We sell upright and digital pianos through music shops and want our own round, padded, height-adjustable piano stool to go with them. It is for home players and teaching rooms, where many people use one stool in a day.

1. Our keyboards fix the height. The top of the unloaded cushion must go down to 460 mm or lower and up to 540 mm or higher, and stop at any height between.
2. One player sets it by hand, without tools, over the full range in 30 seconds at most. It must then stay put during playing.
3. It carries a 100 kg player anywhere on the cushion, with at least 1.3 times in hand before any part yields or breaks.
4. It must not tip with that weight 90 mm off centre in any direction. The whole stool must fit within a circle of 480 mm, to suit our carton.
5. The cushion is at least 270 mm across.
6. The seat's edge may rock by no more than 1 mm from play.
7. It weighs no more than 7.5 kg. People will carry it by the seat, which must not come off, however far it is adjusted.
8. It stands firmly on old, uneven wooden floors and does not mark them.
9. A worn cushion or a worn adjuster can be replaced with common hand tools.
10. It is used in heated rooms, at 30 to 70 % humidity. The look is gloss black, to match the pianos.
11. We need 3,000 a year, at a works cost of 35 euros or less.
12. The maker builds low-priced instrument furniture in wood, with some upholstery and metal turning. Its tools cannot cut an inside thread deeper than 50 mm.

The designer's answer:

**What the player does to it**

I take the player as 1,000 N. The worst seat is the cushion's edge. With a 280 mm cushion that is 140 mm off centre, so the stem sees 140 N m. Over one leg, that foot also carries most of the weight. A hand on the rim of a 330 mm seat may push with 100 N, which is 16.5 N m of twist against whatever stops the travel.

**Holding any height**

Pins in a row of holes give steps, and the brief wants any height. A gas column gives any height but needs a lever, and buying one would eat into 35 euros. A screw does the job with two turned pieces, and the player spins the seat by its rim.

The pitch is a compromise. At one turn a second, a 3 mm pitch needs 27 seconds for the 80 mm asked, but 33 for the 100 mm I want so as to have room at both ends. A two-start thread with 10 mm of lead has a lead angle of 8.4 degrees, more than the 6 degrees or so of friction in greased steel on iron, so the seat would sink. A single-start trapezoidal thread, 24 x 5, takes 20 turns. Its lead angle is atan(5/(π x 21.5)) = 4.2 degrees, and it holds while friction stays over 0.07.

The diameter comes from bending. At the 18.5 mm root the section modulus is 622 mm³, so 140 N m gives 225 N/mm². Bright-drawn C45 yields at 410 or more, a margin of 1.8. A 20 x 4 thread with the same root gap has a 15.5 mm root and reaches 383, a margin of 1.07, so it fails. The spindle is turned from 28 mm bar, and the full bar diameter becomes the collar under the seat.

**A nut that guides as well as lifts**

A short nut would let the seat wobble, and a long one can't be threaded right through with a reach of 50 mm. So the nut is 70 mm long, with 48 mm of thread cut from its lower end. The thread runs out into a 5 mm grease chamber, with a 17 mm plain guide above it. The spindle's crests, 23.9 mm across, run in 24 mm guide and thread roots over 66 mm. The rim can then move 2 x 0.1/66 x 165 = 0.5 mm.

Turned from solid bar, the nut would send about 1.6 kg of iron to swarf round its body, so it is sand-cast and then machined. The wall under the flange is the place to watch. Grey iron would break there without warning, so the nut is ductile iron, and the flange is 8 mm thick with a 5 mm root fillet, and the column's bore has a chamfer to clear that fillet. Four wood screws hold the flange, so a worn nut lifts out.

**Getting low enough**

The column's top stands 386 mm above the floor. A flat plate under the seat, 5 mm thick and with 25 mm of finger room below it, would put the cushion's top at 485 mm. That misses 460. Lowering the column's top by 30 mm would bring the floor of the nut's recess to 6 mm below the tops of the leg joints, where the nut and the legs both press on the wood. As it is, 24 mm of wood lies between them.

So the plate is a dish that comes down over the column, rising 30 mm into a hole in the seat. At the bottom stop the seat's underside is level with the column's top, and the cushion's top is at 455 mm. The dish leaves fingers 25 mm over the column and round it, where 18 could trap one. The bend inside it has an 18 mm radius, which leaves 28 mm at the column's top edge.

With the player on the cushion's edge I estimate 175 N/mm² in the dish, some 5 % of it owed to the finger room round the column, still to be tested. Grey iron, breaking at about 210, would leave only 1.2. Ductile iron yields at about 320 and leaves 1.8. The plate is sand-cast, with a hub pressed on the spindle and six lugs screwed to the seat.

**Four legs**

Three feet never rock, but between two of them the tipping line would lie at 200/2 plus the glide's own 11.5 mm, or 112 mm, and a player on the cushion's edge would go over. So I use four. With the glides 200 mm from the axis, the line lies at 200 x 0.707 + 11.5 = 153 mm. The 280 mm cushion ends 13 mm inside it, where a 300 mm one would leave 3. The legs reach 215 mm, a circle of 430.

Four feet can rock on an old floor, so each glide is a levelling foot, 25 mm across, on an M8 stem in a threaded insert. All four are screwed home, and the one that hangs free is wound out by hand, by up to 8 mm. The insert is pressed into the leg and lands on the floor of its hole, so the player's weight can't drive it deeper.

Iron legs of this outline (225 cm²), even at 10 mm thick, would weigh 6.5 kg for four, against 1.4 kg in 22 mm beech. The mass limit and the maker's trade both say beech. The legs are routed from board with the grain running from joint to foot. The column is turned from a beech blank glued up from staves, bored through, then indexed for the joints.

With the player on the cushion's edge over a leg, and only that foot and the one opposite bearing, it carries 1/2 + 140/400 = 0.85 of the load, or 850 N. At the joint that is 850 x 0.159 = 135 N m, which pulls the bottom open. If the lowest dowel takes it alone, 154 mm below the joint's top, it sees about 880 N, or 1.4 N/mm² on its 20 mm of glue line. Each leg has three 10 mm dowels and is also housed 6 mm deep in the column.

**Seat and cushion**

A solid beech seat would move about 3 mm across the plate's 186 mm screw circle between dry and damp rooms. Birch plywood hardly moves. Sheets of 15 and 18 mm make 33 mm, which leaves 27 mm under the cushion for the plate screws.

The cushion is a unit of its own: a 9 mm plywood board, moulded foam and black velvet stapled underneath. It lies in a 6 mm recess, and three screws from below release it.

**Stops**

At the bottom the spindle's collar lands on the nut and holds the hub 10 mm above it. At the top a 30 mm washer under the spindle meets the nut's lower end. It is keyed on two flats, so the nut's drag can't undo its screw.

**Bought parts and assembly**

Dowels, levelling feet with their inserts, wood screws, staples, the M8 stop screw and its heavy washer are bought. The plate is pressed on the spindle. The cushion is built and screwed into the seat, and the plate is screwed beneath. The legs are glued to the column and the feet's inserts pressed into the legs, then comes the nut. The seat is wound down into the nut, and the stop washer and its screw go in through the column's open lower end, where the screw head sits 29 mm inside at the lowest setting.

**Check against the brief**

1. Height: met, 455 to 555 mm against 460 and 540, stepless.
2. Setting: 20 turns, about 20 seconds; to be tested. Staying put: missed when the player turns on the seat. Otherwise it rests on thread friction alone; to be tested with fresh grease.
3. Load: the cushion's edge, at 140 mm, lies inside the tipping line at 153. A floor that slopes 1 degree shifts a load 555 mm up by about 10 mm, so tipping is to be tested on one. Strength, against the 1.3 asked: spindle 1.8 and dish 1.8. The spindle's figure is for a single load; its life, with the thread's notch, must be worked out before release. In the nut I estimate 126 N/mm² under its flange with the bore swollen by damp, against a yield of about 320, a margin of 2.5; grey iron, breaking at about 210, would leave 1.7. To be tested, with the press fit, the leg joints and the spindle's thread under years of leaning to and fro. Margins for the legs, column, seat and wood screws are still to be calculated.
4. Tipping: met, 153 mm against 90. Circle: met, 430 mm against 480.
5. Cushion: met, 280 mm against 270.
6. Rocking: 0.5 mm at nominal sizes; to be tested on made parts.
7. Mass: met, specified at 6.7 kg against 7.5; even 10 % over would pass. The seat can't be wound off.
8. Floor: four feet on plastic glides, of which one is wound out until all stand. A stool moved to another spot may need setting again; whether that will do in teaching rooms is a question for the buyer, and open. Marking is to be tested.
9. Replacement: met, with a screwdriver and a 13 mm socket on an extension. Three screws free the cushion; the stop screw and four flange screws free the nut. The spindle comes away with its plate, by six more, and is replaced with it.
10. Humidity: plywood seat and board; the nut's margin above allows for damp. The legs' grain meets the column's at a slant, so what dry and damp rooms do to their glued joints has yet to be worked out. Gloss black paint on the seen wood: met.
11. Cost: not costed, so not yet met. Nor is it shown that the works can make 3,000 a year. The screw, the cast nut and the beech frame help to keep the cost down. The pad needs a mould.
12. Thread depth: met, 48 mm against 50. The castings and the moulded pad lie outside the maker's trades and need suppliers.

Weak spots: the gap under the hub closes to 10 mm as the seat is wound down, and can crush a finger. And turning on the seat while playing always changes the height a little.

**Pinched fingers, a height that creeps**

The model that follows lacks these changes, and each holds up its release.

Fingers must be kept out of the gap under the hub. It opens by 100 mm as the seat rises, so no fixed guard closes it. A cover round the hub would have to fold into the 25 mm under the dish and open to 125, and has yet to be worked out and tried. The height must have a lock worked by hand. Where it grips, and how it holds against a player who turns on the seat without spoiling the thread, is to be worked out; its grip is to be tested. And the stool must be costed.

design.py (build123d, millimetres) builds the pieces and their assembly, and ends with product, the parts list, where each made piece names the folder of its shop programs. Its other words: bodies: what moves as one, the first standing still; joins: how the copies of a body hold; joints: a tree, each at 0 in the pose drawn; holds_by: the pair that keeps a setting, or hand, or load; stops: copies that meet at the end of a range; order: each copy with the way it comes from, and how far; show: about six seconds of the product at work; seat: steadied by a rider; carries: the load of its use; yearly: how many are made in a year; spec: the ratings, loads, sizes and flows of such a product; lead: screwed in along its way; tolerances: datums, sizes and fits that matter, by piece.

FILE: design.py
"""Screw-adjustable piano stool: a round padded seat on a trapezoidal spindle, in a column with four legs."""

from math import radians, tan

from build123d import *


# Glide: a levelling foot on an M8 stem, in a threaded insert
glide_d, glide_h, glide_edge = 25, 10, 1
glide_r = 200  # from the column's axis
insert_d, insert_len = 12, 20

# Column
column_d, column_len, column_z, column_edge = 94, 214, 172, 1.5
bore_d, bore_chamfer = 32, 5  # through bore; its chamfer clears the nut's fillet
column_top = column_z + column_len

# Leg, drawn with x out from the column's axis and y up from the floor
leg_count, leg_t, leg_edge = 4, 22, 3
arch_r, arch_z = 156, 30
knee_r, knee_z, knee_angle = 215, 38, 53.5
waist_r, neck_len, neck_lean, head_r = 90, 47, 10, 52
root_from, root_to, root_blend = 178, 354, 10
joint_r, housing_play = 41, 0.1  # the root is housed in the column at its full thickness
dowel_d, dowel_len, dowel_play, dowel_room = 10, 40, 0.05, 1  # glue line and room at each end
dowel_heights = (200, 245, 320)

# Thread: Tr 24 x 5 with the flanks of DIN 103, right-handed and greased; it locks itself while friction stays over 0.07.
# It centres on its crests, which run in the nut's roots and guide as in a bush.
thread_d, pitch, thread_angle, root_gap, crest_play = 24, 5, 30, 0.25, 0.1
spindle_tip, nut_tip = 1.75, 1.9  # widths of the grooves' floors: both flank diameters lie inside 7e and 7H
crest_d, root_d, nut_core_d = thread_d - crest_play, thread_d - pitch - 2 * root_gap, thread_d - pitch
stroke = 100  # from 455 to 555 at the cushion's crown
raised = 70  # above the lower stop

# Flanged nut, one iron casting
nut_d, nut_len, nut_fillet = bore_d - 0.2, 70, bore_chamfer  # slides into the bore and is held by its screws alone
guide_len, chamber_d, chamber_len, chamber_ramp = 17, 25, 5, 2  # plain guide over a grease chamber
flange_recess_d, flange_t = 76, 8
flange_d = flange_recess_d - 1
flange_screws, flange_screw_r, flange_screw_angle = 4, 31, -21
mouth_chamfer, edge_break = 1, 0.5

# Spindle
collar_d, collar_h, collar_fillet = 28, 10, 0.8  # lower stop
shank_len = 10  # plain under the collar
spindle_len = collar_h + nut_len + stroke  # from the hub to the stop washer
thread_len = spindle_len - collar_h - shank_len  # no relief: the last turn runs out, and is drawn at full depth
hub_bore, press_fit, spigot_len, spigot_lead = 24, 0.05, 25, 1.5
tap_d, tap_depth, core_d, core_depth, centre_d = 8, 22, 6.8, 27, 10  # M8 for the thread-locked stop screw

# Upper stop: a washer keyed on two flats, so that the nut's drag doesn't reach its screw
stop_washer_d, stop_washer_t, stop_screw_len = 30, 6, 20
key_d, key_flats, key_len, key_play = 17, 13, stop_washer_t - 0.5, 0.3
clamp_washer_d, clamp_washer_bore, clamp_washer_t = 21, 8.4, 4  # DIN 7349 M8

# Seat plate: a dished iron casting that comes down over the column; its heights count from the seat's underside
finger_room = 25  # left over and round the column's top at the lower stop
dish_h, dish_wall, dish_bend, cast_draft, cast_fillet = 30, 5, 18, 2, 3
dish_r = column_d / 2 + finger_room
hub_d, hub_fillet, hub_z = 42, 6, dish_h - dish_wall - finger_room + collar_h
plate_screws, plate_screw_r, lug_w, lug_t, lug_corner = 6, 93, 20, 6, 4

# Seat
seat_d, seat_t, seat_edge = 330, 33, 3
recess_d, recess_depth = 281, 6
hem_groove_w, hem_groove_depth = 30, 3  # room for the cover's hem and staples
dish_hole_d = 158
cushion_screws, cushion_screw_r, cushion_screw_angle = 3, 105, 15  # between the plate's lugs and the vents
vents, vent_d, vent_r, vent_angle = 6, 6, 105, 30  # too small for a finger
seat_z = column_top + collar_h + raised - hub_z

# Cushion; its heights count from the board's underside
cushion_d, cloth_t = 280, 1
pad_d, pad_h, crown_r, crown_angle = cushion_d - 2 * cloth_t, 41, 2500, 1.5
board_d, board_t, pad_edge = 264, 9, 2  # the foam wraps the board's edge
hollow_d, hollow_depth, hub_hole_d = 140, 4, 48  # room for the dish and its hub
hem_w = 19  # under the board
staples, staple_w, staple_len, staple_wire_w, staple_wire_t = 40, 10.6, 8, 1.25, 0.5  # flat wire staple, type 140
board_z = seat_z + seat_t - recess_depth

# Countersunk wood screws: diameter, length, clearance hole, pilot hole; the head is twice the diameter
flange_screw = dict(d=3.5, length=35, clear=4, pilot=2.8)
plate_screw = dict(d=4.5, length=30, clear=5, pilot=3.2)
cushion_screw = dict(d=3.5, length=35, clear=4, pilot=2.5)
pilot_room = 1  # under the tip

leg_angles = [90 + i * 360 / leg_count for i in range(leg_count)]
flange_holes = PolarLocations(flange_screw_r, flange_screws, flange_screw_angle)
plate_holes = PolarLocations(plate_screw_r, plate_screws)
cushion_holes = PolarLocations(cushion_screw_r, cushion_screws, cushion_screw_angle)
vent_holes = PolarLocations(vent_r, vents, vent_angle)
UP = (Align.CENTER, Align.CENTER, Align.MIN)
DOWN = (Align.CENTER, Align.CENTER, Align.MAX)
FLIP = Rot(180, 0, 0)


def pilot_depth(screw, through):
    return screw["length"] - through + pilot_room


def leg_outline(start=joint_r):
    with BuildSketch() as outline:
        with BuildLine():
            knee = CenterArc((0, knee_z), knee_r, -15, 15 + knee_angle)
            waist = JernArc(knee @ 1, knee % 1, waist_r, neck_lean - knee_angle)
            neck = PolarLine(waist @ 1, neck_len, 90 + neck_lean)
            head = JernArc(neck @ 1, neck % 1, head_r, 90 - neck_lean)
            Polyline(head @ 1, (0, 0), knee @ 0)
        make_face()
        with Locations((0, arch_z)):
            Circle(arch_r, mode=Mode.SUBTRACT)
        with Locations((0, root_from)):
            Rectangle(column_d, leg_t, align=Align.MIN)
        with Locations((start, glide_h)):
            Rectangle(knee_r, root_to - glide_h, align=Align.MIN, mode=Mode.INTERSECT)
        fillet(outline.vertices().filter_by_position(Axis.X, column_d / 2, column_d / 2 + root_blend), root_blend)
    return outline.face()


def make_leg():
    with BuildPart() as leg:
        extrude(leg_outline(), amount=leg_t / 2, both=True)
        fillet(leg.faces().filter_by(Plane.XY).edges().filter_by_position(Axis.X, joint_r + 1, knee_r), leg_edge)
        with Locations(*[Location((joint_r, z, 0), (0, -90, 0)) for z in dowel_heights]):
            Cylinder(dowel_d / 2, dowel_len / 2 + dowel_room, align=DOWN, mode=Mode.SUBTRACT)
        with Locations(Location((glide_r, glide_h, 0), (90, 0, 0))):
            Cylinder(insert_d / 2, insert_len, align=DOWN, mode=Mode.SUBTRACT)  # the insert lands on its floor
    return leg.part


def make_column():
    with BuildPart() as column:
        Cylinder(column_d / 2, column_len, align=UP)
        fillet(column.edges().filter_by(GeomType.CIRCLE), column_edge)
        with Locations((0, 0, column_len)):
            CounterBoreHole(bore_d / 2, flange_recess_d / 2, flange_t)
        with Locations((0, 0, column_len - flange_t)):
            Cone(bore_d / 2, bore_d / 2 + bore_chamfer, bore_chamfer, align=DOWN, mode=Mode.SUBTRACT)
            with Locations(*flange_holes):
                Cylinder(flange_screw["pilot"] / 2, pilot_depth(flange_screw, flange_t), align=DOWN, mode=Mode.SUBTRACT)
        for angle in leg_angles:
            joint = Plane(Rot(0, 0, angle) * Pos(joint_r, 0, -column_z) * Plane.YZ.location)
            with BuildSketch(joint):
                with Locations((0, (root_from + root_to) / 2)):
                    RectangleRounded(leg_t + housing_play, root_to - root_from + housing_play, leg_edge)
            extrude(amount=column_d / 2 - joint_r + 1, mode=Mode.SUBTRACT)
            with BuildSketch(joint):
                with Locations(*[(0, z) for z in dowel_heights]):
                    Circle(dowel_d / 2)
            extrude(amount=-(dowel_len / 2 + dowel_room), mode=Mode.SUBTRACT)
    return column.part


def make_glide():
    """Stands on z = 0, screwed home; foot, stem and insert are drawn as one piece."""
    with BuildPart() as glide:
        Cylinder(glide_d / 2, glide_h, align=UP)
        chamfer(glide.edges().filter_by(GeomType.CIRCLE), glide_edge)
        with Locations((0, 0, glide_h)):
            Cylinder((insert_d + press_fit) / 2, insert_len, align=UP)
    return glide.part


def thread_groove(floor_d, mouth_d, tip):
    """One turn of the trapezoidal groove, starting on +X at z = 0."""
    mouth_w = tip + abs(mouth_d - floor_d) * tan(radians(thread_angle / 2))
    with BuildPart() as groove:
        with BuildLine():
            Helix(pitch, pitch, floor_d / 2)
        with BuildSketch(Plane.XZ):
            with BuildLine():
                Polyline((floor_d / 2, -tip / 2), (mouth_d / 2, -mouth_w / 2), (mouth_d / 2, mouth_w / 2), (floor_d / 2, tip / 2), close=True)
            make_face()
        sweep(is_frenet=True)
    return groove.part


def key_section(play=0):
    with BuildSketch() as section:
        Circle((key_d + play) / 2)
        Rectangle(2 * key_d, key_flats + play, mode=Mode.INTERSECT)
    return section.face()


def make_spindle():
    """The shoulder under the seat plate's hub is z = 0."""
    spigot_r, lead_in = (hub_bore + press_fit) / 2, (crest_d - root_d) / 2 + root_gap
    groove = thread_groove(root_d, thread_d + 1, spindle_tip)
    with BuildPart() as spindle:
        with BuildSketch(Plane.XZ) as section:
            with BuildLine():
                Polyline((0, spigot_len), (spigot_r - edge_break, spigot_len), (spigot_r, spigot_len - spigot_lead), (spigot_r, 0),
                         (collar_d / 2, 0), (collar_d / 2, -collar_h), (crest_d / 2, -collar_h), (crest_d / 2, lead_in - spindle_len),
                         (crest_d / 2 - lead_in, -spindle_len), (0, -spindle_len), close=True)
            make_face()
            fillet(section.vertices().filter_by_position(Axis.Y, -collar_h, 0).sort_by(Axis.X)[:2], collar_fillet)
        revolve(axis=Axis.Z)
        extrude(Pos(0, 0, -spindle_len) * key_section(), amount=key_len, dir=(0, 0, -1))
        with Locations(Pos(0, 0, -spindle_len - key_len) * FLIP):
            CounterSinkHole(tap_d / 2, centre_d / 2, tap_depth, counter_sink_angle=60)
            Hole(core_d / 2, core_depth)
        for turn in range(-1, thread_len // pitch):
            add(Pos(0, 0, turn * pitch - spindle_len) * groove, mode=Mode.SUBTRACT)
    return spindle.part


def make_nut():
    """The flange's top is z = 0."""
    lead_in, thread_top = (chamber_d - nut_core_d) / 2, -guide_len - chamber_len
    groove = thread_groove(thread_d, nut_core_d - 1, nut_tip)
    with BuildPart() as nut:
        with BuildSketch(Plane.XZ) as section:
            with BuildLine():
                Polyline((thread_d / 2 + mouth_chamfer, 0), (flange_d / 2 - edge_break, 0), (flange_d / 2, -edge_break),
                         (flange_d / 2, -flange_t), (nut_d / 2, -flange_t), (nut_d / 2, edge_break - nut_len),
                         (nut_d / 2 - edge_break, -nut_len), (chamber_d / 2, -nut_len), (nut_core_d / 2, lead_in - nut_len),
                         (nut_core_d / 2, thread_top - lead_in), (chamber_d / 2, thread_top), (chamber_d / 2, -guide_len - chamber_ramp),
                         (thread_d / 2, -guide_len), (thread_d / 2, -mouth_chamfer), close=True)
            make_face()
            fillet(section.vertices().sort_by_distance((nut_d / 2, -flange_t))[0], nut_fillet)
        revolve(axis=Axis.Z)
        for turn in range(-1, (nut_len + thread_top) // pitch + 1):  # the last turn runs out in the chamber
            add(Pos(0, 0, turn * pitch - nut_len) * Rot(0, 0, 180) * groove, mode=Mode.SUBTRACT)
        with Locations(*flange_holes):
            CounterSinkHole(flange_screw["clear"] / 2, flange_screw["d"], counter_sink_angle=90)
    return nut.part


def plate_casting():
    """The seat plate before it is bored; the lugs' faces under the seat are z = 0."""
    slope, ceiling, hub_top, outer_r = tan(radians(cast_draft)), dish_h - dish_wall, hub_z + spigot_len, dish_r + dish_wall
    rim_r, lug_r = outer_r + slope * dish_h + cast_fillet, plate_screw_r + lug_w / 2
    hub_root, boss_root = (hub_d / 2 + slope * (ceiling - hub_z), ceiling), (hub_d / 2 + slope * (hub_top - dish_h), dish_h)
    inner_bend, outer_bend, rim_root = (dish_r, ceiling), (outer_r, dish_h), (rim_r - cast_fillet, 0)
    with BuildPart() as casting:
        with BuildSketch(Plane.XZ) as section:
            with BuildLine():
                Polyline((0, hub_z), (hub_d / 2, hub_z), hub_root, inner_bend, (dish_r + slope * (ceiling + lug_t), -lug_t),
                         (rim_r + slope * lug_t, -lug_t), (rim_r, 0), rim_root, outer_bend, boss_root, (hub_d / 2, hub_top),
                         (0, hub_top), close=True)
            make_face()
            for corner, radius in ((hub_root, hub_fillet), (boss_root, cast_fillet), (rim_root, cast_fillet),
                                   (inner_bend, dish_bend), (outer_bend, dish_bend + dish_wall)):
                fillet(section.vertices().sort_by_distance(corner)[0], radius)
        revolve(axis=Axis.Z)
        with BuildSketch(Plane.XY.offset(-lug_t)):
            with PolarLocations(lug_r, plate_screws):
                RectangleRounded(lug_r - outer_r + cast_fillet, lug_w, lug_corner, align=(Align.MAX, Align.CENTER))
        extrude(amount=lug_t, taper=cast_draft)
    return casting.part


def make_seat_plate():
    casting = plate_casting()
    with BuildPart() as plate:
        add(casting)
        with Locations(Pos(0, 0, hub_z) * FLIP):
            CounterSinkHole(hub_bore / 2, hub_bore / 2 + mouth_chamfer, counter_sink_angle=90)
        with Locations(*plate_holes), Locations(Pos(0, 0, -lug_t) * FLIP):
            CounterSinkHole(plate_screw["clear"] / 2, plate_screw["d"], counter_sink_angle=90)
    return plate.part


def make_seat():
    with BuildPart() as seat:
        Cylinder(seat_d / 2, seat_t, align=UP)
        Hole(dish_hole_d / 2)
        fillet(seat.edges().filter_by(GeomType.CIRCLE), seat_edge)
        with Locations((0, 0, seat_t)):
            Hole(recess_d / 2, recess_depth)
        with BuildSketch(Plane.XY.offset(seat_t - recess_depth)):
            Circle(recess_d / 2)
            Circle(recess_d / 2 - hem_groove_w, mode=Mode.SUBTRACT)
        extrude(amount=-hem_groove_depth, mode=Mode.SUBTRACT)
        with Locations(*vent_holes):
            Hole(vent_d / 2)
        with Locations(*plate_holes):
            Hole(plate_screw["pilot"] / 2)
        with Locations(*cushion_holes), Locations(FLIP):
            CounterSinkHole(cushion_screw["clear"] / 2, cushion_screw["d"], counter_sink_angle=90)
    return seat.part


def make_cushion_board():
    with BuildPart() as board:
        Cylinder(board_d / 2, board_t, align=UP)
        with Locations(FLIP):
            CounterBoreHole(hub_hole_d / 2, hollow_d / 2, hollow_depth)
        with Locations(*vent_holes):
            Hole(vent_d / 2)
        with Locations(*cushion_holes):
            Hole(cushion_screw["pilot"] / 2)
    return board.part


def dome(grow=0):
    """The pad's outside, larger by grow; the board's underside is z = 0."""
    radius = pad_d / 2 + grow
    with BuildPart() as body:
        with BuildSketch(Plane.XZ):
            with BuildLine():
                crown = CenterArc((0, pad_h - crown_r), crown_r + grow, 90, -crown_angle)
                shoulder = (crown @ 1).Y - (radius - (crown @ 1).X) * tan(radians(crown_angle))
                side = Bezier(crown @ 1, (radius, shoulder), (radius, pad_edge))
                edge = JernArc(side @ 1, (0, -1), pad_edge + grow, -90)
                Polyline(edge @ 1, (0, -grow), crown @ 0)
            make_face()
        revolve(axis=Axis.Z)
    return body.part


def make_pad():
    outside = dome()
    with BuildPart() as pad:
        add(outside)
        Cylinder(board_d / 2, board_t, align=UP, mode=Mode.SUBTRACT)
    return pad.part


def make_cover():
    """Velvet stretched over the pad, its hem turned under the board."""
    outside, inside = dome(cloth_t), dome()
    with BuildPart() as cover:
        add(outside)
        add(inside, mode=Mode.SUBTRACT)
        Hole(board_d / 2 - hem_w, cloth_t)
    return cover.part


def make_wood_screw(size):
    d, length = size["d"], size["length"]
    with BuildPart() as screw:
        with BuildSketch(Plane.XZ):
            with BuildLine():
                Polyline((0, 0), (d, 0), (d / 2, -d / 2), (d / 2, 1.2 * d - length), (0.05 * d, -length), (0, -length), close=True)
            make_face()
        revolve(axis=Axis.Z)
        with PolarLocations(0, 2, angular_range=180):
            Box(d, d / 5, d / 3, align=DOWN, mode=Mode.SUBTRACT)  # cross recess
    return screw.part


def make_dowel():
    # fluted, drawn plain
    with BuildPart() as dowel:
        Cylinder((dowel_d - dowel_play) / 2, dowel_len)
        chamfer(dowel.edges().filter_by(GeomType.CIRCLE), 1)
    return dowel.part


def make_staple():
    """The crown lies under z = 0, the legs point up."""
    with BuildPart() as staple:
        with Locations((0, 0, -staple_wire_t)):
            Box(staple_wire_w, staple_w, staple_len + staple_wire_t, align=UP)
        Box(staple_wire_w, staple_w - 2 * staple_wire_t, staple_len, align=UP, mode=Mode.SUBTRACT)
    return staple.part


def make_stop_washer():
    with BuildPart() as washer:
        Cylinder(stop_washer_d / 2, stop_washer_t, align=UP)
        extrude(key_section(key_play), amount=stop_washer_t, mode=Mode.SUBTRACT)
    return washer.part


def make_clamp_washer():
    with BuildPart() as washer:
        Cylinder(clamp_washer_d / 2, clamp_washer_t, align=UP)
        Hole(clamp_washer_bore / 2)
    return washer.part


def make_stop_screw():
    """ISO 4017 M8."""
    with BuildPart() as screw:
        with BuildSketch():
            RegularPolygon(13 / 2, 6, major_radius=False)
        extrude(amount=5.3)
        Cylinder(tap_d / 2, stop_screw_len, align=DOWN)
    return screw.part


if __name__ == "__main__":
    leg, dowel, glide, staple = make_leg(), make_dowel(), make_glide(), make_staple()
    spokes = [Rot(0, 0, angle) for angle in leg_angles]
    feet = [spoke * Pos(glide_r, 0, 0) for spoke in spokes]
    spindle = Pos(0, 0, seat_z + hub_z) * Rot(0, 0, raised * 360 / pitch)
    stop = spindle * Pos(0, 0, -spindle_len - stop_washer_t)
    hem = PolarLocations((board_d - hem_w) / 2, staples)
    assembly = Compound(children=[
        Pos(0, 0, column_z) * make_column(),  # Column-1
        *[spoke * Rot(90, 0, 0) * leg for spoke in spokes],  # Leg
        *[spoke * Pos(joint_r, 0, z) * Rot(0, 90, 0) * dowel for spoke in spokes for z in dowel_heights],  # Dowel
        *[foot * glide for foot in feet],  # Glide
        Pos(0, 0, column_top) * make_nut(),  # Nut-1
        *[Pos(0, 0, column_top) * hole * make_wood_screw(flange_screw) for hole in flange_holes],  # Flange screw
        spindle * make_spindle(),  # Spindle-1
        stop * make_stop_washer(),  # Stop washer-1
        stop * FLIP * make_clamp_washer(),  # Clamp washer-1
        stop * Pos(0, 0, -clamp_washer_t) * FLIP * make_stop_screw(),  # Stop screw-1
        Pos(0, 0, seat_z) * make_seat_plate(),  # Seat plate-1
        *[Pos(0, 0, seat_z - lug_t) * hole * FLIP * make_wood_screw(plate_screw) for hole in plate_holes],  # Plate screw
        Pos(0, 0, seat_z) * make_seat(),  # Seat-1
        *[Pos(0, 0, seat_z) * hole * FLIP * make_wood_screw(cushion_screw) for hole in cushion_holes],  # Cushion screw
        Pos(0, 0, board_z) * make_cushion_board(),  # Cushion board-1
        Pos(0, 0, board_z) * make_pad(),  # Pad-1
        Pos(0, 0, board_z) * make_cover(),  # Cover-1
        *[Pos(0, 0, board_z - cloth_t) * place * staple for place in hem],  # Staple
    ])


def copies(name, count, first=1):
    return [f"{name}-{first + i}" for i in range(count)]


def wood_screw(screw):
    return {"bought": f"WOOD {screw['d']}x{screw['length']}"}


lowest, highest = -raised * 360 / pitch, (stroke - raised) * 360 / pitch
glides = copies("Glide", leg_count)
leg_dowels = {f"Leg-{i + 1}": copies("Dowel", len(dowel_heights), i * len(dowel_heights) + 1) for i in range(leg_count)}
outward = {leg: list(Vector(1, 0, 0).rotate(Axis.Z, angle)) for leg, angle in zip(leg_dowels, leg_angles)}
above, below = [0, 0, 1], [0, 0, -1]
rated_load = 1000  # a sitter of 100 kg, in newtons
perches = [Vector(cushion_d / 2, 0, 0).rotate(Axis.Z, angle) for angle in (45, 90)]  # on the cushion's edge, between two legs and over one

product = {
    "name": "Screw-adjustable piano stool",
    "yearly": 3000,
    "pieces": {
        "Column": {"folder": "column", "material": "beech", "finish": "gloss black paint"},  # glued staves as one piece
        "Leg": {"folder": "leg", "material": "beech", "finish": "gloss black paint"},
        "Seat": {"folder": "seat", "material": "plywood", "finish": "gloss black paint"},  # birch sheets of 15 and 18 glued up, as one piece
        "Cushion board": {"folder": "cushion_board", "material": "plywood", "finish": "plywood"},
        "Pad": {"folder": "pad", "material": "foam", "finish": "grey foam"},
        "Cover": {"folder": "cover", "material": "fabric", "finish": "black fabric"},  # velvet; the hem's pleats are drawn flat
        "Spindle": {"folder": "spindle", "material": "steel C45", "finish": "blackened steel"},  # bright-drawn
        "Seat plate": {"folder": "seat_plate", "material": "ductile iron", "finish": "blackened steel"},
        "Nut": {"folder": "nut", "material": "ductile iron", "finish": "blackened steel"},
        "Stop washer": {"folder": "stop_washer", "material": "structural steel S355", "finish": "blackened steel"},
        "Glide": {"bought": f"levelling foot M8, {glide_d} across, with threaded insert {insert_d} x {insert_len}",
                  "material": "HDPE", "finish": "black plastic"},  # its stem and insert are steel
        "Dowel": {"bought": f"fluted beech dowel {dowel_d} x {dowel_len}", "material": "beech", "finish": "beech"},
        "Staple": {"bought": f"staple type 140, {staple_w} x {staple_len}", "material": "steel", "finish": "zinc steel"},
        "Clamp washer": {"bought": f"heavy washer DIN 7349 M{tap_d}", "material": "steel", "finish": "zinc steel"},
        "Stop screw": {"bought": f"ISO4017 M{tap_d}x{stop_screw_len}"},
        "Flange screw": wood_screw(flange_screw),
        "Plate screw": wood_screw(plate_screw),
        "Cushion screw": wood_screw(cushion_screw),
    },
    "bodies": {
        "base": ["Column-1"],
        "seat": ["Spindle-1", "Stop washer-1", "Clamp washer-1", "Stop screw-1", "Seat plate-1", "Seat-1", "Cushion board-1", "Pad-1",
                 "Cover-1", *copies("Plate screw", plate_screws), *copies("Cushion screw", cushion_screws), *copies("Staple", staples)],
    },
    "joins": [
        *[[leg, "Column-1", "glue"] for leg in leg_dowels],
        *[[dowel, wood, "glue"] for leg, dowels in leg_dowels.items() for dowel in dowels for wood in (leg, "Column-1")],
        *[[glide, leg, "press"] for glide, leg in zip(glides, leg_dowels)],  # by the insert; the foot still turns in it
        ["Spindle-1", "Seat plate-1", "press"],
        ["Stop screw-1", "Spindle-1", "glue"],  # thread lock
        ["Pad-1", "Cushion board-1", "glue"],
    ],
    "joints": [{"name": "height", "type": "screw", "on": "base", "moves": "seat", "at": [0, 0, column_top], "axis": above,
                "pitch": pitch, "range": [lowest, highest], "holds_by": ["Spindle-1", "Nut-1"]}],  # friction on the flanks

    "stops": [{"joint": "height", "at": lowest, "between": ["Spindle-1", "Nut-1"]},
              {"joint": "height", "at": highest, "between": ["Stop washer-1", "Nut-1"]}],

    "order": [
        {"group": "screw", "steps": [{"put": ["Spindle-1"]}, {"put": ["Seat plate-1"], "from": above, "travel": 45}]},
        {"group": "cushion", "steps": [
            {"put": ["Cushion board-1"]},
            {"put": ["Pad-1"], "from": above, "travel": 20},
            {"put": ["Cover-1"], "from": above, "travel": 80},  # it goes on open, and the hem is then pulled under
            {"put": copies("Staple", staples), "from": below, "travel": 10}]},
        {"group": "top", "steps": [
            {"put": ["Seat-1"]},
            {"put": ["@cushion"], "from": above, "travel": 20},
            {"put": copies("Cushion screw", cushion_screws), "from": below, "travel": 35},
            {"put": ["@screw"], "from": below, "travel": 40},
            {"put": copies("Plate screw", plate_screws), "from": below, "travel": 30}]},
        {"put": ["Column-1"]},
        *[{"put": put, "from": outward[leg], "travel": 30} for leg, dowels in leg_dowels.items() for put in (dowels, [leg])],
        {"put": glides, "from": below, "travel": 30},
        {"put": ["Nut-1"], "from": above, "travel": nut_len + 5},
        {"put": copies("Flange screw", flange_screws), "from": above, "travel": 35},
        {"put": ["@top"], "from": above, "travel": spindle_len + stop_washer_t - raised, "lead": pitch, "at": [0, 0, column_top]},
        *[{"put": [copy], "from": below, "travel": column_len} for copy in ("Stop washer-1", "Clamp washer-1", "Stop screw-1")],
    ],
    "show": [{"move": {"height": highest}, "seconds": 1}, {"move": {"height": lowest}, "seconds": 3}, {"move": {"height": 0}, "seconds": 2.2}],
    "tolerances": {"Spindle": {"features": [{"at": [(hub_bore + press_fit) / 2, 0, spigot_len / 2], "size": "js7"}]}},  # tight in every H7 hub
    "carries": [{"on": ["Cover-1"], "newtons": rated_load}],
    "spec": {"grams": 6700,
             "loads": [*[{"on": "Seat-1", "newtons": rated_load, "way": below, "at": [perch.X, perch.Y, board_z]} for perch in perches],
                       {"joint": "height", "newton_metres": 16.5}]},  # 100 N at the rim, against either stop
}
